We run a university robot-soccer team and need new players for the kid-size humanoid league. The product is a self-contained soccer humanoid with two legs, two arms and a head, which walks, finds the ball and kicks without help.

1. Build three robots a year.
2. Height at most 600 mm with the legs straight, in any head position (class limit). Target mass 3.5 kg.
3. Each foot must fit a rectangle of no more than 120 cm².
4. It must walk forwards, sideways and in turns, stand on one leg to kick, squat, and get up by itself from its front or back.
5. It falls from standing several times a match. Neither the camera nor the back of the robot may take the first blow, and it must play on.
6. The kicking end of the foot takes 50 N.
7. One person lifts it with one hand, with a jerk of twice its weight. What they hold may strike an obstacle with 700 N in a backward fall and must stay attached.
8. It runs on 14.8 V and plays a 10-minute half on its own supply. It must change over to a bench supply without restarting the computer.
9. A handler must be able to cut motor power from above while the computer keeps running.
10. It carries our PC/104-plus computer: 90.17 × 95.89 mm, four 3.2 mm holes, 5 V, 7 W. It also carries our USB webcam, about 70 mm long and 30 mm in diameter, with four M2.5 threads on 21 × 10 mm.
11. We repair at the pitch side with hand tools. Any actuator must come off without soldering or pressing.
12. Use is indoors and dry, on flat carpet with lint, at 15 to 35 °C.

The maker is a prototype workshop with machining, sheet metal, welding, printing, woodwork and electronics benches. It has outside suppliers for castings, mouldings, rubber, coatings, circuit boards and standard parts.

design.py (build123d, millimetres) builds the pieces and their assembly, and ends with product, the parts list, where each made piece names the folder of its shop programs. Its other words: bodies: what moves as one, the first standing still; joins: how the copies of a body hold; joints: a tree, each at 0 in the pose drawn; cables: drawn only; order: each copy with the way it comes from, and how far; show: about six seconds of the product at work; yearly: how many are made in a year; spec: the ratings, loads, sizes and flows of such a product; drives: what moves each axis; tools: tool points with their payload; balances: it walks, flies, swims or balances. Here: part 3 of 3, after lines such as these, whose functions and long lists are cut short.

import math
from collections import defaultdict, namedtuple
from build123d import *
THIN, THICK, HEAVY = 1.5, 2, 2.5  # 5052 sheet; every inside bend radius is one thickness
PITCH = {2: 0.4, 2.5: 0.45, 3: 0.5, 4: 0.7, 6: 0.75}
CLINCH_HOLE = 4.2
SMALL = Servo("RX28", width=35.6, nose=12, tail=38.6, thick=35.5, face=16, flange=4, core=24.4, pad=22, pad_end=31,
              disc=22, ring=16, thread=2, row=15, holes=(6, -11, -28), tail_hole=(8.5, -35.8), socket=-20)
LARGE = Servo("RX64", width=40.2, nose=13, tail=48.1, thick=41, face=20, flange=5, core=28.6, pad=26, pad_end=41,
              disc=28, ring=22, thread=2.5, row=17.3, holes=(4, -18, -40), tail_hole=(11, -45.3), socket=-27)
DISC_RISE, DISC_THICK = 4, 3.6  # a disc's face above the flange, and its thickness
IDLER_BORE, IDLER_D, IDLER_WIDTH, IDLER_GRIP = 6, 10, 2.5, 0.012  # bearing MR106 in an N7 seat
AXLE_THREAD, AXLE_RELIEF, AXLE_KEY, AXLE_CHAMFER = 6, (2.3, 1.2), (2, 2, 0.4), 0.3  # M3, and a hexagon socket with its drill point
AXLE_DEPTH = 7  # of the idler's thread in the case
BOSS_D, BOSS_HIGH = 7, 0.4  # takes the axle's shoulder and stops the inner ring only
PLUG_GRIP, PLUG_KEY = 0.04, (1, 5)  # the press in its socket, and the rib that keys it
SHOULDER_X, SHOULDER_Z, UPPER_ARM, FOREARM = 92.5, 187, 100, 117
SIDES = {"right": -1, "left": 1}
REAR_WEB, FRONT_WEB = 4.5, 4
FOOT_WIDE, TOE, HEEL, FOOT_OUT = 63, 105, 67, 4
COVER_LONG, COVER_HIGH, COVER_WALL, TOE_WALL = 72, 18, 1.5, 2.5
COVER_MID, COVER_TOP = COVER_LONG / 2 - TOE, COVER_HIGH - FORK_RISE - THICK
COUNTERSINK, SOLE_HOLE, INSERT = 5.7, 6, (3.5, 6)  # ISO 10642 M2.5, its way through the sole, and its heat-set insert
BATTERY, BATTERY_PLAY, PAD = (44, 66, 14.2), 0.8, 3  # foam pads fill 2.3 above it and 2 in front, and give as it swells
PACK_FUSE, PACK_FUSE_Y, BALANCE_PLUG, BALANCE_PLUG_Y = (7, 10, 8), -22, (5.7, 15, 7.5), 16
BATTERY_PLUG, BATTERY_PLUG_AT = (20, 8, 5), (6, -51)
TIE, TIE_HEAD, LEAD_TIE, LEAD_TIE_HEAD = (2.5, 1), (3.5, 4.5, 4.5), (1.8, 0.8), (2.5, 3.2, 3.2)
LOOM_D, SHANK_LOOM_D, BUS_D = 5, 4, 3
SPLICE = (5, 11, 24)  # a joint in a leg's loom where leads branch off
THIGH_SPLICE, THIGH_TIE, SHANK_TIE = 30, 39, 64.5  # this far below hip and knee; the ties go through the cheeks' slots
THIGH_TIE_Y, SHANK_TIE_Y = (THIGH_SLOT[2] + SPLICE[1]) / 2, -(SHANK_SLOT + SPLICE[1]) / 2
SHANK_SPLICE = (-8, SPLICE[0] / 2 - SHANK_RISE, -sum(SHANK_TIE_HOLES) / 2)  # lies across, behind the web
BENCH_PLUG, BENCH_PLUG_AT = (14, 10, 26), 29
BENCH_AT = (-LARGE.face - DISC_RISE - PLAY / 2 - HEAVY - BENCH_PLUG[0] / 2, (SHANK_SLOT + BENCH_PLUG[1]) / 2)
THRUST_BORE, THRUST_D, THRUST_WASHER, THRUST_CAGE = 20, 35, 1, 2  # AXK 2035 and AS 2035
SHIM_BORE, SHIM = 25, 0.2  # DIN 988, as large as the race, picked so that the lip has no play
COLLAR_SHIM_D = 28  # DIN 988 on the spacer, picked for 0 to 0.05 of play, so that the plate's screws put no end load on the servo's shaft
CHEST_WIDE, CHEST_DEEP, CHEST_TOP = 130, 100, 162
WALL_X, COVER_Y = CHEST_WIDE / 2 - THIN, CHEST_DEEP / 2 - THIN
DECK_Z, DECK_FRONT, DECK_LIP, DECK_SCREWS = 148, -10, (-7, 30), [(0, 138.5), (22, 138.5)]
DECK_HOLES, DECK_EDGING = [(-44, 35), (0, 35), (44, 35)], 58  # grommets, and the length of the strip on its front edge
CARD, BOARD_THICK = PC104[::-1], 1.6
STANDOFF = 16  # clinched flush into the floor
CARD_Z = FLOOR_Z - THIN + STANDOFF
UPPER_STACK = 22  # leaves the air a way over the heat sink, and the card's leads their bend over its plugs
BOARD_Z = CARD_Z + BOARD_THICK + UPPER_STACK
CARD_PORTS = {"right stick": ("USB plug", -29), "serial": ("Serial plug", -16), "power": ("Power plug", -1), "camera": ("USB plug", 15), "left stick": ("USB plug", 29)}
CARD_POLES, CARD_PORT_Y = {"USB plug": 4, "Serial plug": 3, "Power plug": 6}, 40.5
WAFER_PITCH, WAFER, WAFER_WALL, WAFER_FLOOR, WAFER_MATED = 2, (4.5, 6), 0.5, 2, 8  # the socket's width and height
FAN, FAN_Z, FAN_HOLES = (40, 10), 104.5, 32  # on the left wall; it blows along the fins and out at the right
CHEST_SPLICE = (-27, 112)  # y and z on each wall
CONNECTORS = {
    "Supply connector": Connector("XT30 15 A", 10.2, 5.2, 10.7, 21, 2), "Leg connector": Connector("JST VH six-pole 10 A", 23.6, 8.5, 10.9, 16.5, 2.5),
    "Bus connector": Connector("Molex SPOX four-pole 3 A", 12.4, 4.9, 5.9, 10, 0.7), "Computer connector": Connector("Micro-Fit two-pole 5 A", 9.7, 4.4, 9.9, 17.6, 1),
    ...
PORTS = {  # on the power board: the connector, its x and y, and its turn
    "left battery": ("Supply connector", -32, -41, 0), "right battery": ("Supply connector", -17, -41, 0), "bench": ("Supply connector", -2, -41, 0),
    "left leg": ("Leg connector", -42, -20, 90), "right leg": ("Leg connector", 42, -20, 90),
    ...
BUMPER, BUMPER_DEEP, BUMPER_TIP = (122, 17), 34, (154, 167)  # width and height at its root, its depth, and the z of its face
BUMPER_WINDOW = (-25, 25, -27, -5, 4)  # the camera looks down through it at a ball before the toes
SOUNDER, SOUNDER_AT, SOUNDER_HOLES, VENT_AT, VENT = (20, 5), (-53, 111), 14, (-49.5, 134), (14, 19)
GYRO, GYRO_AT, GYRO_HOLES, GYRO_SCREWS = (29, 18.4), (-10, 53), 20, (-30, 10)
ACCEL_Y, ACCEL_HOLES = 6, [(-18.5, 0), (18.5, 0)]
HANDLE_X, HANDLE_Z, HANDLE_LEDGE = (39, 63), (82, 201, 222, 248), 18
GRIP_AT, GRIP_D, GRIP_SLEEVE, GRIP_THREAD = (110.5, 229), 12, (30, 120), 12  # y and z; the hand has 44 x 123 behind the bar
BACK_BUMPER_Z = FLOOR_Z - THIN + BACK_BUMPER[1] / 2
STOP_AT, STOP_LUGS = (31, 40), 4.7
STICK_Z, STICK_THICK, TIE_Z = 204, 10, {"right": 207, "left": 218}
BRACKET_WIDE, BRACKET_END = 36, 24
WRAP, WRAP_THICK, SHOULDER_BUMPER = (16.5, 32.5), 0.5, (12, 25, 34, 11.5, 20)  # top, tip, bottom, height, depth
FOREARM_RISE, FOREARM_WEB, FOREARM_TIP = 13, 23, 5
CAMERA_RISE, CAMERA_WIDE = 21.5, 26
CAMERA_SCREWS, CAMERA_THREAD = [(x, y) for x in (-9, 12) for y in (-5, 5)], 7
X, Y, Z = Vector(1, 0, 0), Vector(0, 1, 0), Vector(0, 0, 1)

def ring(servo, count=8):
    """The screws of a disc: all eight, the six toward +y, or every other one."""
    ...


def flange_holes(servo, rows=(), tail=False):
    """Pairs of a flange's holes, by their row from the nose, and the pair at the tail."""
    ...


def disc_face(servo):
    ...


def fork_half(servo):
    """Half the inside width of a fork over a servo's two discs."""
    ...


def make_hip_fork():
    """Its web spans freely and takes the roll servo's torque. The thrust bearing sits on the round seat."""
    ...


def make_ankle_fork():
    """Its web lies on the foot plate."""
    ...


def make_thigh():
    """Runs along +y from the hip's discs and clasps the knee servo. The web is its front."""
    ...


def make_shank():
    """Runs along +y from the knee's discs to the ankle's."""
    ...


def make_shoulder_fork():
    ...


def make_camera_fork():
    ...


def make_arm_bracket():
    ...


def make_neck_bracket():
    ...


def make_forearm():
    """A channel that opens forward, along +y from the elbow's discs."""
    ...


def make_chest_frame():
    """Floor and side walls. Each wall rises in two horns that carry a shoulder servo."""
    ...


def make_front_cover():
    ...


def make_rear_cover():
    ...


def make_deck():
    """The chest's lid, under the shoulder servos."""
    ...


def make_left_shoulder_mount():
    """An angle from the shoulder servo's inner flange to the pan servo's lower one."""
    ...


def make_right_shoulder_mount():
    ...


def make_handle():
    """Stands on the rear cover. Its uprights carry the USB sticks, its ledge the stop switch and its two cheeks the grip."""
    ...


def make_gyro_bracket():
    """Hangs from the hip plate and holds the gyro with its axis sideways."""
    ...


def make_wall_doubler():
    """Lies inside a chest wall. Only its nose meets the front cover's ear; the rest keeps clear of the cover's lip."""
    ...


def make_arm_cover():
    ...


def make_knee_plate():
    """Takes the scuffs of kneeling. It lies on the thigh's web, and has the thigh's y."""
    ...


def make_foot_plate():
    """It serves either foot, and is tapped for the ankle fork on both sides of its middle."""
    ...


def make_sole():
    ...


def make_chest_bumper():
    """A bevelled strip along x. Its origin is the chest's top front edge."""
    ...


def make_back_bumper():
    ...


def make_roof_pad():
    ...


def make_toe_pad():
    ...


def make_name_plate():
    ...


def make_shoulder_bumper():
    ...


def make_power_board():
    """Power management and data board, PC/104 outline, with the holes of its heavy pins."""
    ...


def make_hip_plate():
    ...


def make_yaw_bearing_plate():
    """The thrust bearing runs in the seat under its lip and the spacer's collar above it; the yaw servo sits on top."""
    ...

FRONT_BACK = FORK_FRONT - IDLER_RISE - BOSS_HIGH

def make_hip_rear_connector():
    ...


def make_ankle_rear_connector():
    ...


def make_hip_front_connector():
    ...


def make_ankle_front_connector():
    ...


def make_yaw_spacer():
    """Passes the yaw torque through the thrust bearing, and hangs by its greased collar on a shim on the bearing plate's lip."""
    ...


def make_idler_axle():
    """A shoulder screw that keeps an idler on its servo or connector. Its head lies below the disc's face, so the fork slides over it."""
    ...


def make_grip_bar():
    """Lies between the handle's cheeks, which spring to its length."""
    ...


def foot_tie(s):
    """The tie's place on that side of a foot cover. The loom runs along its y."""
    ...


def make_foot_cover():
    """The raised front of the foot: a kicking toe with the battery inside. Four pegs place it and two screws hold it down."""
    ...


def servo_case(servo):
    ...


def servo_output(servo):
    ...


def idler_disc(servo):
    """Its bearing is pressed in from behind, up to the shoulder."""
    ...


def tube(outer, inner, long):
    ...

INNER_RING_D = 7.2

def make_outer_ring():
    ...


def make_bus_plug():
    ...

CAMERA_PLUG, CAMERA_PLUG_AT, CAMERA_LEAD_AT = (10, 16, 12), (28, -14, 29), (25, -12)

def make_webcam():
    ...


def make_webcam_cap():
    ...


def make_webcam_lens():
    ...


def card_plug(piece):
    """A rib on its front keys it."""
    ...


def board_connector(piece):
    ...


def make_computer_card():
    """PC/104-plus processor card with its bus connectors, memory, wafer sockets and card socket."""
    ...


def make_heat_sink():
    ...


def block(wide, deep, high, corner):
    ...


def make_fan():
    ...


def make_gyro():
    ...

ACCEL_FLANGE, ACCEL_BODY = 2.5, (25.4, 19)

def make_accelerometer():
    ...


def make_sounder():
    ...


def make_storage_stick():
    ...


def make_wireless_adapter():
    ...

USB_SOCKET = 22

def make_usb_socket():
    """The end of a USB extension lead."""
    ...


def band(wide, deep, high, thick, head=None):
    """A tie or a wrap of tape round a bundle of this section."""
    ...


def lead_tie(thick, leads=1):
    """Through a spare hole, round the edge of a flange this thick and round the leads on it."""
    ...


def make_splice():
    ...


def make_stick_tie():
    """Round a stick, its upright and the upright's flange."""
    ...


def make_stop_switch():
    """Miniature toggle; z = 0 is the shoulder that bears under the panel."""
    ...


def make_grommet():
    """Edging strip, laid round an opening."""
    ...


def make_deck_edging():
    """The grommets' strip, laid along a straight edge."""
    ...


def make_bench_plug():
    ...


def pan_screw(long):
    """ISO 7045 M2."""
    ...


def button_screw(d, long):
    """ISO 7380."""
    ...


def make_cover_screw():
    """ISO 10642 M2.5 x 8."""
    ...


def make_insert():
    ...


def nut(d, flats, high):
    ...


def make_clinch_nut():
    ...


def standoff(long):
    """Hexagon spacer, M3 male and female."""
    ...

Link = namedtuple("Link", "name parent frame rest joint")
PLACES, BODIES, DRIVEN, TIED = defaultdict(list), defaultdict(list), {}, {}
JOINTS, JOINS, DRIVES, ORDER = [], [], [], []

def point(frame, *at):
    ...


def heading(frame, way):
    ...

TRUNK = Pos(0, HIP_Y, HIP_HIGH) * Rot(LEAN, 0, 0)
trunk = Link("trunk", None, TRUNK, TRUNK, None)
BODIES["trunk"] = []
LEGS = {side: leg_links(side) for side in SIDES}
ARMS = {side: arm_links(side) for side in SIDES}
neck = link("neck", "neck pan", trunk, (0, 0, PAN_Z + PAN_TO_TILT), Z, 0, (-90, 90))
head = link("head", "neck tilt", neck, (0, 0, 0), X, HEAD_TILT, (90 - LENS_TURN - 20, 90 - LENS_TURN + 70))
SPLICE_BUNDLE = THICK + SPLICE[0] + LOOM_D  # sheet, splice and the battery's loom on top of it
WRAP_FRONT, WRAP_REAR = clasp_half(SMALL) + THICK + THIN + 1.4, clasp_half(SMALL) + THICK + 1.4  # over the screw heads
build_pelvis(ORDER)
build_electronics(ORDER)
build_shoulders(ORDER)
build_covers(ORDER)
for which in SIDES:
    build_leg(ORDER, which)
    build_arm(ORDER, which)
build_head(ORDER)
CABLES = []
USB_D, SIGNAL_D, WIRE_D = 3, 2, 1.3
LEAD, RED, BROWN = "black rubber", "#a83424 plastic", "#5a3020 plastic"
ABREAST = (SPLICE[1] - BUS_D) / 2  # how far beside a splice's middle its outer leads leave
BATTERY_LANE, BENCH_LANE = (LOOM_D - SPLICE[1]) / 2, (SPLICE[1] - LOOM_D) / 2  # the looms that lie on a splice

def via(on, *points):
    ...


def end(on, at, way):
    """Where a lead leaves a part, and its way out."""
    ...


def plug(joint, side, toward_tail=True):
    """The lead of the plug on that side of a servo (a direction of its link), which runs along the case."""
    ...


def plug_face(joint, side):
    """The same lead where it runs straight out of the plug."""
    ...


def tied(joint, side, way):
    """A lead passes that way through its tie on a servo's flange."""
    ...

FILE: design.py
def chest_splice(s, up, lane=0, on_top=False):
    """A lead leaves the upper (1) or lower (-1) end of the splice on a chest wall, or a loom runs down through its tie."""
    y, z = CHEST_SPLICE
    if on_top:
        return end(trunk, (s * (WALL_X - SPLICE[0] - LOOM_D / 2), y + lane, z), -Z)
    return end(trunk, (s * (WALL_X - SPLICE[0] / 2), y + lane, z + up * SPLICE[2] / 2), Z * up)


def thigh_splice(thigh, s, up, lane=0, on_top=False):
    x = fork_half(SMALL) + THICK
    if on_top:
        return end(thigh, (s * (x + SPLICE[0] + LOOM_D / 2), THIGH_TIE_Y + lane, -THIGH_TIE), -Z)
    return end(thigh, (s * (x + SPLICE[0] / 2), THIGH_TIE_Y + lane, up * SPLICE[2] / 2 - THIGH_SPLICE), Z * up)


def shank_splice(shank, s, lane=0):
    """All three leads leave its outer end."""
    x, y, z = SHANK_SPLICE
    return end(shank, (s * (x + SPLICE[2] / 2), y, z + lane), X * s)


def port(name, dx=0, dy=0):
    """A lead rises from its plug on the power board, or a single wire from the pole that lies so far from its middle."""
    piece, x, y, _ = PORTS[name]
    return end(trunk, (x + dx, y + dy, BOARD_Z + BOARD_THICK + CONNECTORS[piece].mated), Z)


def card(name):
    """A lead rises from its plug on the computer."""
    return end(trunk, (CARD_PORTS[name][1], CARD_PORT_Y, CARD_Z + BOARD_THICK + WAFER_MATED), Z)


def ogee(start, stop):
    """Two equal arcs between a plug and its tie, where the lead runs the same way at both."""
    (on, a, way), (_, b, _) = start + stop
    chord = (b - a).normalized()
    return start + [(on, (a + b) / 2, chord * 2 * chord.dot(way) - way)] + stop


def cable(d, finish, *parts):
    stops = [stop for part in parts for stop in part]
    at = [p for _, p, _ in stops]
    ways = [stops[0][2], *(way or (b - a).normalized() + (c - b).normalized() for a, (_, b, way), c in zip(at, stops[1:], at[2:])), -stops[-1][2]]
    CABLES.append({"d": d, "finish": finish, "through": [[on, p, way.normalized()] for (on, p, _), way in zip(stops, ways)]})


def leg_cables(side):
    s, (fork, hip, thigh, shank, ankle, foot) = SIDES[side], LEGS[side]
    out = lambda *points: [(s * x, y, z) for x, y, z in points]
    over = {"right": [(37, -21, 149), (24, -20, 157), (-23, -22, 159), (-44, -26, 151), (-55, -28, 142)],
            "left": [(-37, -22, 147), (-22, -25, 154), (21, -25, 153), (45, -27, 152), (58, -27, 141)]}[side]
    cable(LOOM_D, LEAD, port(f"{side} leg"), via(trunk, *over), chest_splice(s, 1))
    cable(BUS_D, LEAD, chest_splice(s, -1, ABREAST), via(trunk, *out((55, -22, 86), (28, -16, 87), (15, -27, 78), (13, -27, 62), (14, -12, 54))), plug(fork.joint, X * -s, False))
    cable(BUS_D, LEAD, chest_splice(s, -1, -ABREAST), via(trunk, *out((57, -31, 85), (32, -32, 79), (22, -32, 67), (27, -26, 54), (52, -16, 51), (64, -5, 46))),
          via(fork, *out((36, 21, 32))), via(hip, *out((28, 51, 27))), ogee(tied(hip.joint, 1, -Z), plug(hip.joint, X * s, False)))
    cable(LOOM_D, LEAD, chest_splice(s, -1), via(trunk, *out((55, -27, 87), (25, -28, 78), (18, -28, 68), (19, -27, 56), (27, -25, 48), (61, -22, 45), (72, -17, 31))),
          via(thigh, *out((29, 6, 0))), thigh_splice(thigh, s, 1))
    # The hip pitch lead has 150 mm between splice and tie, and bends on four diameters with the thigh fully forward
    cable(BUS_D, BROWN, thigh_splice(thigh, s, -1, -ABREAST), via(thigh, *out((22, 3, -57), (6, -6, -64), (-9, 1, -65))), via(hip, *out((-10, 19, -71), (-10, 26, -48))),
          tied(thigh.joint, -1, -Y), via(hip, *out((-8, -9, -38))), plug(thigh.joint, -Y))
    cable(BUS_D, LEAD, thigh_splice(thigh, s, -1), via(thigh, *out((26, 8, -59), (30, -9, -77), (25, -29, -87), (6, -34, -89))), plug_face(shank.joint, -Y))
    cable(SHANK_LOOM_D, LEAD, thigh_splice(thigh, s, -1, ABREAST - 0.5), via(thigh, *out((28, 11, -71), (36, -2, -107))), via(shank, *out((42, 1, -26), (33, 2, -41), (25, -2, -46))),
          shank_splice(shank, s))
    cable(BUS_D, LEAD, shank_splice(shank, s, ABREAST), via(shank, *out((17, -6, -36), (11, 8, -28), (-8, 20, -32))), via(ankle, *out((-11, 25, 70), (-12, 23, 52))),
          tied(ankle.joint, -1, -Y), via(ankle, *out((-9, -11, 49))), plug(ankle.joint, -Y))
    cable(BUS_D, LEAD, shank_splice(shank, s, -ABREAST), via(shank, *out((18, -4, -50), (11, 14, -42), (-9, 7, -39), (-6, -8, -56))), via(ankle, *out((9, -9, 46))),
          tied(ankle.joint, 1, Y), via(ankle, *out((13, 33, 42))), plug(foot.joint, X * s))
    over = {"right": [(-22, -39, 151), (-34, -35, 156), (-46, -33, 151), (-54, -33, 133)],
            "left": [(-28, -42, 150), (-17, -45, 157), (9, -44, 155), (40, -37, 154), (52, -33, 139)]}[side]
    cable(LOOM_D, LEAD, port(f"{side} battery"), via(trunk, *over), chest_splice(s, -1, BATTERY_LANE, True),
          via(trunk, *out((54, -30, 97), (48, -31, 89), (25, -37, 80), (18, -40, 69), (20, -43, 56), (31, -44, 47), (58, -34, 44), (70, -24, 31))),
          via(thigh, *out((38, -2, -7))), thigh_splice(thigh, s, -1, BATTERY_LANE, True), via(thigh, *out((34, -2, -75), (40, -10, -109))), via(shank, *out((38, -15, -24))),
          end(shank, (s * (fork_half(LARGE) + HEAVY + LOOM_D / 2), SHANK_TIE_Y, -SHANK_TIE), -Z), via(shank, *out((34, 12, -104))),
          via(foot, *out((39, 7, 1), (43, -4, -10), (41, -30, -9))), end(*TIED[foot.name], heading(foot_tie(s), -Y)),
          end(foot, (s * (BATTERY_PLUG_AT[0] + BATTERY_PLUG[0] / 2), BATTERY_PLUG_AT[1], COVER_TOP + BATTERY_PLUG[2] / 2), X * s))
    for finish, pole, way in ((RED, 1, ((-23, -88, -6), (-26, -73, 0), (-24, -57, -3), (-15, -50, -8))),
                              (LEAD, -1, ((-21, -84, -7), (-21, -68, -4), (-15, -56, -8)))):
        root = (s * (FOOT_OUT - (BATTERY[0] + PACK_FUSE[0]) / 2), COVER_MID + PACK_FUSE_Y - 2 * pole, COVER_TOP - COVER_HIGH + 1 + PACK_FUSE[2])
        cable(3, finish, end(foot, root, Z), via(foot, *out(*way)),
              end(foot, (s * (BATTERY_PLUG_AT[0] - BATTERY_PLUG[0] / 2), BATTERY_PLUG_AT[1] + 2 * pole, COVER_TOP + BATTERY_PLUG[2] / 2), X * -s))


def arm_cables(side):
    s, (shoulder, upper, forearm) = SIDES[side], ARMS[side]
    out = lambda *points: [(s * x, y, z) for x, y, z in points]
    over = {"right": [(-36, -4, 137), (-22, -6, 140), (3, -17, 135), (19, -27, 145), (22, -31, 162), (8, -34, 176), (-16, -36, 184), (-36, -25, 189)],
            "left": [(37, -3, 136), (21, -1, 142), (-6, -4, 141), (-20, -14, 146), (-22, -19, 165), (-10, -26, 180), (16, -28, 188), (35, -21, 188)]}[side]
    cable(BUS_D, {"right": RED, "left": BROWN}[side], port(f"{side} shoulder pitch"), via(trunk, *over), plug(shoulder.joint, -Y, False))
    up = {"right": [(-42, 5, 135), (-48, 16, 141), (-53, 32, 146), (-56, 37, 159), (-57, 20, 181)],
          "left": [(43, 5, 136), (51, 16, 141), (54, 33, 146), (54, 38, 159), (57, 20, 181)]}[side]
    cable(BUS_D, LEAD, port(f"{side} shoulder roll"), via(trunk, *up), end(*TIED[f"{side} roll lead"], Z), via(trunk, *out((62, 22, 204), (73, 35, 204), (86, 59, 180))),
          via(upper, *out((13, 64, -54), (22, 35, -78))), end(*TIED[upper.name], Z), via(upper, *out((20, 12, -44))), plug(upper.joint, X * s))
    up = {"right": [(-40, 11, 135), (-39, 19, 141), (-44, 36, 148), (-51, 38, 161), (-53, 20, 181)],
          "left": [(41, 11, 134), (44, 25, 142), (42, 32, 149), (36, 34, 168), (53, 19, 185)]}[side]
    cable(BUS_D, LEAD, port(f"{side} elbow"), via(trunk, *up), end(*TIED[f"{side} elbow lead"], Z), via(trunk, *out((58, 23, 204), (65, 39, 205), (70, 71, 196))),
          via(upper, *out((-20, 70, -15), (-18, 36, -22), (-17, 24, -30))), end(*TIED[forearm.name], -Z),
          via(upper, *out((-21, 19, -57), (-27, 18, -77), (-24, 24, -98), (-10, 24, -106), (2, 17, -99))), plug(forearm.joint, Y, False))
    down = {"right": [(-51, 44, 164), (-54, 37, 146), (-61, 31, 126), (-54, 31, 116), (-33, 39, 111)],
            "left": [(51, 42, 163), (52, 41, 149), (60, 45, 123), (55, 45, 115), (36, 42, 112), (31, 41, 108)]}[side]
    cable(USB_D, LEAD, end(trunk, (s * sum(HANDLE_X) / 2, CHEST_DEEP / 2 - STICK_THICK / 2, STICK_Z - USB_SOCKET), -Z), via(trunk, *down), card(f"{side} stick"))


for which in SIDES:
    leg_cables(which)
    arm_cables(which)
cable(BUS_D, LEAD, port("neck pan"), via(trunk, (36, 16, 137), (18, 21, 141), (5, 32, 147), (8, 41, 164), (19, 44, 187), (18, 39, 200)), plug(neck.joint, X))
cable(BUS_D, LEAD, port("neck tilt"), via(trunk, (35, 21, 137), (12, 22, 137), (-4, 29, 146), (-8, 29, 160), (-10, 15, 177), (-20, -16, 185), (-26, -27, 203), (-21, -12, 218)),
      tied(neck.joint, 1, Y), via(trunk, (-21, 35, 219)), via(neck, (-17, 43, -46), (-10, 28, -28)),
      tied(head.joint, 1, Z), via(neck, (-10, 18, -3), (-11, 37, 22), (11, 43, 14)), plug(head.joint, Y, False))
cable(USB_D, LEAD, ogee(end(head, (*CAMERA_LEAD_AT, CAMERA_PLUG_AT[2] - CAMERA_PLUG[2] / 2), -Z), end(*TIED["camera lead on the head"], -Z)),
      via(neck, (31, -2, -17), (32, 14, -23), (25, 23, -18), (12, 20, -5)), end(*TIED["camera lead on the neck"], Z),
      via(neck, (15, 21, 18), (25, 30, 18), (32, 35, 4), (28, 30, -20)), via(trunk, (25, 33, 232), (20, 24, 222)), end(*TIED["camera lead on the trunk"], -Y),
      via(trunk, (23, -3, 220), (37, -3, 215), (44, 15, 208), (42, 30, 192), (42, 34, 165), (47, 35, 150), (59, 31, 127), (53, 26, 115), (38, 25, 112), (20, 37, 112)), card("camera"))
cable(3, BROWN, port("computer power"), via(trunk, (-47, 14, 145), (-56, 7, 144), (-60, 4, 132), (-50, 8, 113), (-33, 24, 107), (-8, 37, 113)), card("power"))
cable(SIGNAL_D, LEAD, port("computer serial"), via(trunk, (-48, 27, 134), (-57, 23, 131), (-57, 22, 115), (-39, 27, 110), (-20, 37, 110)), card("serial"))
cable(SIGNAL_D, LEAD, port("fan"), via(trunk, (29, 20, 144), (34, 2, 145), (46, -6, 140), (56, -8, 133)), end(trunk, (WALL_X - FAN[1] / 2, -8, FAN_Z + FAN[0] / 2), Z))
cable(SIGNAL_D, LEAD, port("gyro"), via(trunk, (46, 27, 134), (57, 25, 132), (60, 26, 115), (54, 27, 94), (43, 19, 82), (18, -16, 86), (15, -29, 81), (13, -38, 69), (6, -37, 57)),
      end(trunk, (0, GYRO_AT[0] - GYRO[0] / 2, GYRO_AT[1]), -Y))
cable(SIGNAL_D, "grey plastic", port("accelerometer"), via(trunk, (-25, 39, 135), (-11, 37, 144), (-2, 31, 153)), end(trunk, (0, ACCEL_Y + ACCEL_BODY[0] / 2 - 0.5, DECK_Z + 9), Y))

for finish, pole, up, forward in ((RED, -1, [(32, 40, 137), (35, 40, 149), (36, 46, 185), (33, 44, 217)],
                                   [(-28, 6, 135), (-33, -6, 128), (-50, -9, 125), (-51, -34, 121), (-52, -42, 114)]),
                                  (LEAD, 1, [(34, 41, 137), (37, 41, 149), (38, 46, 185), (36, 43, 218)],
                                   [(-33, 13, 133), (-34, -5, 132), (-49, -8, 127), (-52, -35, 123), (-53, -43, 115)])):
    cable(WIRE_D, finish, port("stop", 1.25 * pole), via(trunk, *up), end(trunk, (STOP_AT[0] + pole * STOP_LUGS / 2, STOP_AT[1], HANDLE_Z[-1] - THIN - 14), -Z))
    cable(WIRE_D, finish, port("sounder", 0, pole), via(trunk, *forward), end(trunk, (SOUNDER_AT[0], -CHEST_DEEP / 2, SOUNDER_AT[1] + pole), Y))
_, _, right_thigh, right_shank, _, _ = LEGS["right"]
cable(LOOM_D, LEAD, port("bench"), via(trunk, (-6, -39, 150), (-17, -34, 157), (-41, -25, 159), (-51, -22, 151), (-55, -23, 131)), chest_splice(-1, -1, BENCH_LANE, True),
      via(trunk, (-54, -22, 96), (-47, -22, 88), (-22, -27, 82), (-15, -34, 75), (-14, -47, 56), (-30, -47, 41), (-55, -28, 40), (-68, -11, 31)),
      via(right_thigh, (-38, 11, -4)), thigh_splice(right_thigh, -1, -1, BENCH_LANE, True), via(right_thigh, (-31, 15, -49), (-45, -10, -89)),
      end(right_shank, (BENCH_AT[0], BENCH_AT[1], BENCH_PLUG[2] / 2 - BENCH_PLUG_AT), Z))
# The twisted bench lead runs on over the floor to a supply that is not part of the robot
floor = Link("trunk", None, Location(), None, None)
for finish, twist in ((RED, 1), (LEAD, -1)):
    cable(3, finish, end(right_shank, (BENCH_AT[0] + 3.1 * twist, BENCH_AT[1], -BENCH_PLUG[2] / 2 - BENCH_PLUG_AT), -Z),
          via(floor, (-88 + 2 * twist, -8, 78), (-108, 4, 56 + 2 * twist), (-126 - 2 * twist, 24, 26), (-148, 42 + 2 * twist, 4), (-176, 43, 3.2 + 1.6 * twist), (-204, 42 - 2 * twist, 1.6), (-232, 42, 3.2 - 1.6 * twist)),
          end(floor, (-260, 41 + 2 * twist, 1.6), X))


def placed(piece, shape):
    return [place * shape for place in PLACES[piece]]


if __name__ == "__main__":
    assembly = Compound(children=[
        *placed("Chest frame", make_chest_frame()),  # Chest frame
        *placed("Front cover", make_front_cover()),  # Front cover
        *placed("Wall doubler", make_wall_doubler()),  # Wall doubler
        *placed("Rear cover", make_rear_cover()),  # Rear cover
        *placed("Deck", make_deck()),  # Deck
        *placed("Handle", make_handle()),  # Handle
        *placed("Grip bar", make_grip_bar()),  # Grip bar
        *placed("Back bumper", make_back_bumper()),  # Back bumper
        *placed("Hip plate", make_hip_plate()),  # Hip plate
        *placed("Gyro bracket", make_gyro_bracket()),  # Gyro bracket
        *placed("Left shoulder mount", make_left_shoulder_mount()),  # Left shoulder mount
        *placed("Right shoulder mount", make_right_shoulder_mount()),  # Right shoulder mount
        *placed("Chest bumper", make_chest_bumper()),  # Chest bumper
        *placed("Name plate", make_name_plate()),  # Name plate
        *placed("Power board", make_power_board()),  # Power board
        *placed("Yaw bearing plate", make_yaw_bearing_plate()),  # Yaw bearing plate
        *placed("Yaw spacer", make_yaw_spacer()),  # Yaw spacer
        *placed("Hip fork", make_hip_fork()),  # Hip fork
        *placed("Ankle fork", make_ankle_fork()),  # Ankle fork
        *placed("Hip rear connector", make_hip_rear_connector()),  # Hip rear connector
        *placed("Hip front connector", make_hip_front_connector()),  # Hip front connector
        *placed("Thigh", make_thigh()),  # Thigh
        *placed("Knee plate", make_knee_plate()),  # Knee plate
        *placed("Shank", make_shank()),  # Shank
        *placed("Ankle rear connector", make_ankle_rear_connector()),  # Ankle rear connector
        *placed("Ankle front connector", make_ankle_front_connector()),  # Ankle front connector
        *placed("Foot plate", make_foot_plate()),  # Foot plate
        *placed("Sole", make_sole()),  # Sole
        *placed("Foot cover", make_foot_cover()),  # Foot cover
        *placed("Roof pad", make_roof_pad()),  # Roof pad
        *placed("Toe pad", make_toe_pad()),  # Toe pad
        *placed("Shoulder fork", make_shoulder_fork()),  # Shoulder fork
        *placed("Arm bracket", make_arm_bracket()),  # Arm bracket
        *placed("Arm cover", make_arm_cover()),  # Arm cover
        *placed("Shoulder bumper", make_shoulder_bumper()),  # Shoulder bumper
        *placed("Forearm", make_forearm()),  # Forearm
        *placed("Neck bracket", make_neck_bracket()),  # Neck bracket
        *placed("Camera fork", make_camera_fork()),  # Camera fork
        *placed("Idler axle", make_idler_axle()),  # Idler axle
        *placed("RX28 case", servo_case(SMALL)),  # RX28 case
        *placed("RX28 output", servo_output(SMALL)),  # RX28 output
        *placed("RX28 idler disc", idler_disc(SMALL)),  # RX28 idler disc
        *placed("RX64 case", servo_case(LARGE)),  # RX64 case
        *placed("RX64 output", servo_output(LARGE)),  # RX64 output
        *placed("RX64 idler disc", idler_disc(LARGE)),  # RX64 idler disc
        *placed("Idler inner ring", tube(INNER_RING_D, IDLER_BORE, IDLER_WIDTH)),  # Idler inner ring
        *placed("Idler outer ring", make_outer_ring()),  # Idler outer ring
        *placed("Thrust washer", tube(THRUST_D, THRUST_BORE, THRUST_WASHER)),  # Thrust washer
        *placed("Shim", tube(THRUST_D, SHIM_BORE, SHIM)),  # Shim
        *placed("Collar shim", tube(COLLAR_SHIM_D, THRUST_BORE, SHIM)),  # Collar shim
        *placed("Needle cage", tube(THRUST_D, THRUST_BORE, THRUST_CAGE)),  # Needle cage
        *placed("Bus plug", make_bus_plug()),  # Bus plug
        *placed("Webcam", make_webcam()),  # Webcam
        *placed("Webcam cap", make_webcam_cap()),  # Webcam cap
        *placed("Webcam lens", make_webcam_lens()),  # Webcam lens
        *placed("Computer card", make_computer_card()),  # Computer card
        *placed("USB plug", card_plug("USB plug")),  # USB plug
        *placed("Serial plug", card_plug("Serial plug")),  # Serial plug
        *placed("Power plug", card_plug("Power plug")),  # Power plug
        *placed("Supply connector", board_connector("Supply connector")),  # Supply connector
        *placed("Leg connector", board_connector("Leg connector")),  # Leg connector
        *placed("Bus connector", board_connector("Bus connector")),  # Bus connector
        *placed("Computer connector", board_connector("Computer connector")),  # Computer connector
        *placed("Fan connector", board_connector("Fan connector")),  # Fan connector
        *placed("Stop connector", board_connector("Stop connector")),  # Stop connector
        *placed("Gyro connector", board_connector("Gyro connector")),  # Gyro connector
        *placed("Accelerometer connector", board_connector("Accelerometer connector")),  # Accelerometer connector
        *placed("Sounder connector", board_connector("Sounder connector")),  # Sounder connector
        *placed("Serial connector", board_connector("Serial connector")),  # Serial connector
        *placed("Heat sink", make_heat_sink()),  # Heat sink
        *placed("Storage card", block(42.8 + PLUG_GRIP, 36.4, 3.3 + PLUG_GRIP / 2, 0.5)),  # Storage card
        *placed("Fan", make_fan()),  # Fan
        *placed("Rate gyro", make_gyro()),  # Rate gyro
        *placed("Accelerometer", make_accelerometer()),  # Accelerometer
        *placed("Sounder", make_sounder()),  # Sounder
        *placed("Storage stick", make_storage_stick()),  # Storage stick
        *placed("Wireless adapter", make_wireless_adapter()),  # Wireless adapter
        *placed("USB socket", make_usb_socket()),  # USB socket
        *placed("Stick tie", make_stick_tie()),  # Stick tie
        *placed("Stop switch", make_stop_switch()),  # Stop switch
        *placed("Switch nut", nut(6, 10, 3)),  # Switch nut
        *placed("Battery", block(*BATTERY, 2)),  # Battery
        *placed("Pack fuse", block(*PACK_FUSE, 1)),  # Pack fuse
        *placed("Balance plug", block(*BALANCE_PLUG, 0.5)),  # Balance plug
        *placed("Foot tie", band(COVER_WALL + LOOM_D, LOOM_D, *TIE, TIE_HEAD)),  # Foot tie
        *placed("Battery plug", block(*BATTERY_PLUG, 1)),  # Battery plug
        *placed("Bench plug", make_bench_plug()),  # Bench plug
        *placed("Splice", make_splice()),  # Splice
        *placed("Plug tie", band(BENCH_PLUG[0] + HEAVY, BENCH_PLUG[1], *TIE, TIE_HEAD)),  # Plug tie
        *placed("Loom tie", band(HEAVY + LOOM_D, SPLICE[1], *TIE, TIE_HEAD)),  # Loom tie
        *placed("Splice tie", band(SPLICE_BUNDLE, SPLICE[1], *TIE, TIE_HEAD)),  # Splice tie
        *placed("Lead tie", lead_tie(SMALL.flange)),  # Lead tie
        *placed("Ankle lead tie", lead_tie(LARGE.flange)),  # Ankle lead tie
        *placed("Arm lead tie", lead_tie(THICK)),  # Arm lead tie
        *placed("Shoulder lead tie", lead_tie(SMALL.flange, 2)),  # Shoulder lead tie
        *placed("Camera lead tie", lead_tie(THICK)),  # Camera lead tie
        *placed("Grip sleeve", tube(GRIP_SLEEVE[0], GRIP_D - 0.5, GRIP_SLEEVE[1])),  # Grip sleeve
        *placed("Tape wrap", band(BRACKET_WIDE, WRAP_FRONT + WRAP_REAR, WRAP[1] - WRAP[0], WRAP_THICK)),  # Tape wrap
        *placed("Grommet", make_grommet()),  # Grommet
        *placed("Deck edging", make_deck_edging()),  # Deck edging
        *placed("Standoff", tube(CLINCH_HOLE, 3, STANDOFF)),  # Standoff
        *placed("Upper standoff", standoff(UPPER_STACK)),  # Upper standoff
        *placed("Insert", make_insert()),  # Insert
        *placed("Cover screw", make_cover_screw()),  # Cover screw
        *placed("Clinch nut", make_clinch_nut()),  # Clinch nut
        *placed("Nut M2", nut(2, 4, 1.6)),  # Nut M2
        *placed("Nut M3", nut(3, 5.5, 2.4)),  # Nut M3
        *placed("Screw M2x4", pan_screw(4)),  # Screw M2x4
        *placed("Screw M2x5", pan_screw(5)),  # Screw M2x5
        *placed("Screw M2x6", pan_screw(6)),  # Screw M2x6
        *placed("Screw M2x12", pan_screw(12)),  # Screw M2x12
        *placed("Screw M2.5x5", button_screw(2.5, 5)),  # Screw M2.5x5
        *placed("Screw M2.5x6", button_screw(2.5, 6)),  # Screw M2.5x6
        *placed("Screw M2.5x8", button_screw(2.5, 8)),  # Screw M2.5x8
        *placed("Screw M3x5", button_screw(3, 5)),  # Screw M3x5
        *placed("Screw M3x6", button_screw(3, 6)),  # Screw M3x6
        *placed("Screw M3x8", button_screw(3, 8)),  # Screw M3x8
        *placed("Screw M3x16", button_screw(3, 16)),  # Screw M3x16
        *placed("Screw M4x10", button_screw(4, 10)),  # Screw M4x10
    ])


# ================================================================ the product
BLACK = "#141614 anodised"
SHEET, PLATE = "aluminium 5052-H32", "aluminium 6061-T6"


def made(name, material, finish=BLACK, **more):
    return {name: {"folder": name.lower().replace(" ", "_"), "material": material, "finish": finish, **more}}


def bought(name, finish, grams, material="plastic", **more):
    return {"bought": name, "finish": finish, "material": material, "grams": grams, **more}


def tapped(d, points, z0, z1, male=False):
    return [{"male": male, "d": d, "pitch": PITCH[d], "from": [x, y, z0], "to": [x, y, z1]} for x, y in points]


def servo_pieces(kind, title, case, output, disc):
    face, every = disc_face(kind), flange_holes(kind, (0, 1, 2), tail=True)
    flanges = [t for s in (-1, 1) for t in tapped(2.5, every, s * kind.face, s * (kind.face - kind.flange))]
    return {
        f"{kind.name} case": bought(title, "#1d1e21 plastic", case, threads=flanges + tapped(3, [(0, 0)], -kind.face, AXLE_DEPTH - kind.face)),
        f"{kind.name} output": bought(title, "aluminium", output, "aluminium", threads=tapped(kind.thread, ring(kind), face, face - DISC_THICK) + tapped(3, [(0, 0)], face, face - 9.5)),
        f"{kind.name} idler disc": bought(f"idler disc {kind.disc} mm, 8 x M{kind.thread}", "aluminium", disc, "aluminium", threads=tapped(kind.thread, ring(kind), 0, -DISC_THICK)),
    }


WEBCAM, COMPUTER = "USB webcam 5 V 0.5 W", "PC/104-plus computer card 5 V 7 W with heat sink"
IDLER = "ball bearing MR106 6 x 10 x 2.5"
PACK = "lithium polymer pack 4S 14.8 V 0.9 Ah 25 C with protection that reads its own thermistor, 15 A fuse and five-pole balance plug"
PIECES = {name: bought(f"{kind.title} board connector, socket and plug", "#e0b020 plastic" if name == "Supply connector" else "#ece6dc plastic", kind.grams) for name, kind in CONNECTORS.items()}
PIECES |= {name: bought(f"{poles}-pole crimp plug, 2 mm, 2 A a pole", "#ece6dc plastic", 0.3) for name, poles in CARD_POLES.items()}
PIECES["Upper standoff"] = bought(f"hexagon spacer M3 x {UPPER_STACK}, male and female", "brass", 3.2, "brass",
                                  threads=tapped(3, [(0, 0)], 0, -6, male=True) + tapped(3, [(0, 0)], UPPER_STACK, UPPER_STACK - 7))
for name in ("Lead tie", "Ankle lead tie", "Arm lead tie", "Shoulder lead tie", "Camera lead tie"):
    PIECES[name] = bought("cable tie 1.8 x 71", "black plastic", 0.1, "PA6", flexible=True)
for name in ("Chest frame", "Wall doubler", "Front cover", "Rear cover", "Deck", "Handle", "Gyro bracket", "Left shoulder mount", "Right shoulder mount", "Hip fork",
             "Ankle fork", "Thigh", "Knee plate", "Shank", "Shoulder fork", "Arm bracket", "Arm cover", "Forearm", "Neck bracket", "Camera fork"):
    PIECES |= made(name, SHEET)
for name in ("Hip plate", "Yaw bearing plate", "Hip rear connector", "Ankle rear connector", "Foot plate", "Grip bar"):
    PIECES |= made(name, PLATE)
for name in ("Hip front connector", "Ankle front connector"):
    PIECES |= made(name, PLATE, threads=tapped(3, [(0, 0)], FRONT_BACK + BOSS_HIGH, FRONT_BACK - FRONT_WEB))
for name in ("Back bumper", "Roof pad", "Toe pad"):
    PIECES |= made(name, "foam", "#242424 plastic")
PIECES |= made("Yaw spacer", "phosphor bronze", "phosphor bronze")
PIECES |= made("Idler axle", "stainless steel 303", "stainless steel", threads=tapped(3, [(0, 0)], -AXLE_RELIEF[1], -AXLE_THREAD, male=True))
PIECES |= made("Chest bumper", "foam", "#34352f plastic") | made("Shoulder bumper", "foam", "#242424 plastic") | made("Sole", "rubber", "black rubber")
PIECES |= made("Name plate", "PET", "#33322f plastic") | made("Foot cover", "PA12", "#191a18 plastic") | made("Power board", "FR4", "green")
PIECES |= servo_pieces(SMALL, "Dynamixel RX-28 bus servo 14.8 V, 193:1", 66, 6, 2.7) | servo_pieces(LARGE, "Dynamixel RX-64 bus servo 14.8 V, 200:1", 116, 9, 4.8)
PIECES |= {f"Screw M2x{long}": {"bought": f"ISO7045 M2x{long}", "finish": "stainless steel"} for long in (4, 5, 6, 12)}
PIECES |= {f"Screw {size}": {"bought": f"ISO7380 {size}", "finish": "stainless steel"} for size in ("M2.5x5", "M2.5x6", "M2.5x8", "M3x5", "M3x6", "M3x8", "M3x16", "M4x10")}
PIECES |= {
    "Nut M2": {"bought": "ISO4032 M2"},
    "Nut M3": {"bought": "ISO4032 M3"},
    "Switch nut": {"bought": "ISO4035 M6x0.75"},
    "Clinch nut": {"bought": "CLINCH M3"},
    "Standoff": {"bought": f"STANDOFF M3x{STANDOFF}"},
    "Insert": {"bought": f"INSERT M2.5x{INSERT[1]}"},
    "Cover screw": {"bought": "ISO10642 M2.5x8", "finish": "stainless steel"},
    "Idler inner ring": bought(IDLER, "steel", 0.2, "steel"),
    "Idler outer ring": bought(IDLER, "steel", 0.4, "steel"),
    "Thrust washer": bought("thrust washer AS 2035", "steel", 5, "steel"),
    "Shim": bought("shim ring DIN 988 25 x 35 x 0.2", "steel", 0.7, "steel"),
    "Collar shim": bought("shim ring DIN 988 20 x 28 x 0.2", "steel", 0.5, "steel"),
    "Needle cage": bought("needle thrust bearing cage AXK 2035", "steel", 5, "steel"),
    "Bus plug": bought("four-pole crimp plug, 2.5 mm", "#ece6dc plastic", 0.5),
    "Webcam": bought(WEBCAM, "#2e2f2e plastic", 46, threads=tapped(2.5, CAMERA_SCREWS, CAMERA_RISE + THICK, CAMERA_RISE + THICK + CAMERA_THREAD)),
    "Webcam cap": bought(WEBCAM, "#b9b6b8 plastic", 5),
    "Webcam lens": bought(WEBCAM, "#10241c plastic", 1, "glass"),
    "Computer card": bought(COMPUTER, "#2f5a38 plastic", 85, "FR4"),
    "Heat sink": bought(COMPUTER, "#28305a paint", 30, "aluminium"),
    "Storage card": bought("CompactFlash card", "grey plastic", 10),
    "Fan": bought("fan 40 x 40 x 10, 5 V 0.6 W", "black plastic", 13),
    "Rate gyro": bought("rate gyro module 5 V", "#2a2c2a plastic", 18, threads=tapped(2.5, [(s * GYRO_HOLES / 2, 0) for s in (-1, 1)], 0, 5)),
    "Accelerometer": bought("three-axis accelerometer module 5 V", "black plastic", 28),
    "Sounder": bought("piezo sounder 5 V", "#33322f plastic", 3),
    "Storage stick": bought("USB flash drive", "#26272a plastic", 12),
    "Wireless adapter": bought("USB wireless adapter 5 V", "#a9a6ab plastic", 12),
    "USB socket": bought("USB type A extension socket", "black plastic", 6),
    "Stop switch": bought("miniature toggle switch 28 V 5 A", "blackened steel", 5, threads=tapped(6, [(0, 0)], 6.5, 0, male=True)),
    "Battery": bought(PACK, "#30343c plastic", 88),
    "Pack fuse": bought(PACK, "black plastic", 1.5),
    "Balance plug": bought(PACK, "#ece6dc plastic", 1),
    "Foot tie": bought("cable tie 2.5 x 80", "black plastic", 0.2, "PA6", flexible=True),
    "Battery plug": bought("flat two-pole battery connector pair 20 A", "#3c3a3a plastic", 3),
    "Bench plug": bought("two-pole power connector pair 20 A", "#d9cdc4 plastic", 6),
    "Grommet": bought("rubber grommet strip for 1.5 sheet, 82 long", "black rubber", 0.7, "rubber"),
    "Deck edging": bought(f"rubber grommet strip for 1.5 sheet, {DECK_EDGING} long", "black rubber", 0.5, "rubber"),
    "Splice": bought("crimp splices in glued heat-shrink sleeve, 15 A", "black plastic", 2),
    "Grip sleeve": bought("foam grip tube 11.5 x 30 x 120", "#242424 plastic", 10, "foam"),
    "Stick tie": bought("cable tie 2.5 x 100", "black plastic", 0.3, "PA6", flexible=True),
    "Plug tie": bought("cable tie 2.5 x 80", "black plastic", 0.2, "PA6", flexible=True),
    "Loom tie": bought("cable tie 2.5 x 80", "black plastic", 0.2, "PA6", flexible=True),
    "Splice tie": bought("cable tie 2.5 x 80", "black plastic", 0.2, "PA6", flexible=True),
    "Tape wrap": bought("PVC tape 16 wide, three turns", "#141414 plastic", 1.6, "PVC", flexible=True),
}


def pose(**angles):
    """Joint values from the ready stance; a name without a side counts for both."""
    return {j["name"]: angles.get(j["name"].replace(" ", "_"), angles.get(j["name"].partition(" ")[2].replace(" ", "_"), 0)) for j in JOINTS}


SHOW = [
    {"move": pose(neck_pan=-60, neck_tilt=-25), "seconds": 0.6},
    {"move": pose(neck_pan=45, neck_tilt=-10, shoulder_roll=12, elbow=50), "seconds": 0.8},
    {"move": pose(left_hip_yaw=18, left_hip_roll=6, left_hip_pitch=22, left_knee=36, left_ankle_pitch=14, left_ankle_roll=6,
                  neck_pan=20, shoulder_roll=12, elbow=60, right_shoulder_pitch=25, left_shoulder_pitch=-20), "seconds": 0.6},
    {"move": pose(neck_pan=10, shoulder_roll=12, elbow=50), "seconds": 0.5},
    {"move": pose(right_hip_yaw=15, right_hip_roll=6, right_hip_pitch=22, right_knee=36, right_ankle_pitch=14, right_ankle_roll=6,
                  shoulder_roll=12, elbow=60, right_shoulder_pitch=-20, left_shoulder_pitch=25), "seconds": 0.6},
    {"move": pose(right_hip_pitch=-8, right_knee=52, right_ankle_pitch=20, neck_tilt=20, shoulder_roll=30, elbow=40,
                  right_shoulder_pitch=35, left_shoulder_pitch=-25), "seconds": 0.7},
    {"move": pose(right_hip_pitch=22, right_knee=36, right_ankle_pitch=16, neck_tilt=20, shoulder_roll=30, elbow=40), "seconds": 0.3},
    {"move": pose(right_hip_pitch=42, right_knee=-30, right_ankle_pitch=-35, neck_tilt=5, shoulder_roll=35, elbow=40,
                  right_shoulder_pitch=-35, left_shoulder_pitch=45), "seconds": 0.4},
    {"move": pose(right_hip_pitch=16, right_knee=24, right_ankle_pitch=8, neck_tilt=-25, shoulder_roll=20, elbow=60), "seconds": 0.5},
    {"move": pose(neck_tilt=-35, shoulder_pitch=125, shoulder_roll=25, elbow=70), "seconds": 0.8},
    {"move": pose(), "seconds": 0.8},
]

# Lifted by the grip with a jerk of twice its weight; a backward fall with the grip on an obstacle; a fall on the chest and one on the back,
# as the bumpers pass them on; the ball on the toe
LOADS = [{"on": "Grip bar-1", "newtons": 78, "way": [0, 0, 1], "at": point(TRUNK, 0, GRIP_AT[0], GRIP_AT[1] - GRIP_D / 2)},
         {"on": "Grip bar-1", "newtons": 700, "way": [0, -1, 0], "at": point(TRUNK, 0, GRIP_AT[0] + GRIP_D / 2, GRIP_AT[1])},
         *[{"on": "Front cover-1", "newtons": 1000 / 2, "way": heading(TRUNK, Y),
            "at": point(TRUNK, s * (BUMPER[0] / 2 + BUMPER_WINDOW[1]) / 2, -CHEST_DEEP / 2, CHEST_TOP - BUMPER[1] / 2)} for s in (-1, 1)],
         {"on": "Rear cover-1", "newtons": 550, "way": heading(TRUNK, -Y), "at": point(TRUNK, 0, CHEST_DEEP / 2, BACK_BUMPER_Z)},
         {"on": "Foot cover-1", "newtons": 50, "way": [0, 1, 0], "at": point(LEGS["right"][-1].frame, -FOOT_OUT, -TOE, COVER_TOP - COVER_HIGH / 2)}]

product = {
    "name": "RO-PE VI kid-size soccer humanoid robot",
    "yearly": 3,
    "pieces": PIECES,
    "bodies": dict(BODIES),
    "joins": JOINS,
    "joints": JOINTS,
    "drives": DRIVES,
    "tools": [{"on": f"Forearm-{k}", "at": point(ARMS[side][2].frame, 0, FOREARM_RISE, -FOREARM), "payload_kg": 0} for k, side in enumerate(SIDES, 1)],
    "balances": True,
    "cables": CABLES,
    "order": ORDER,
    "show": SHOW,
    "spec": {"grams": 3500, "volts": 14.8, "loads": LOADS},
}
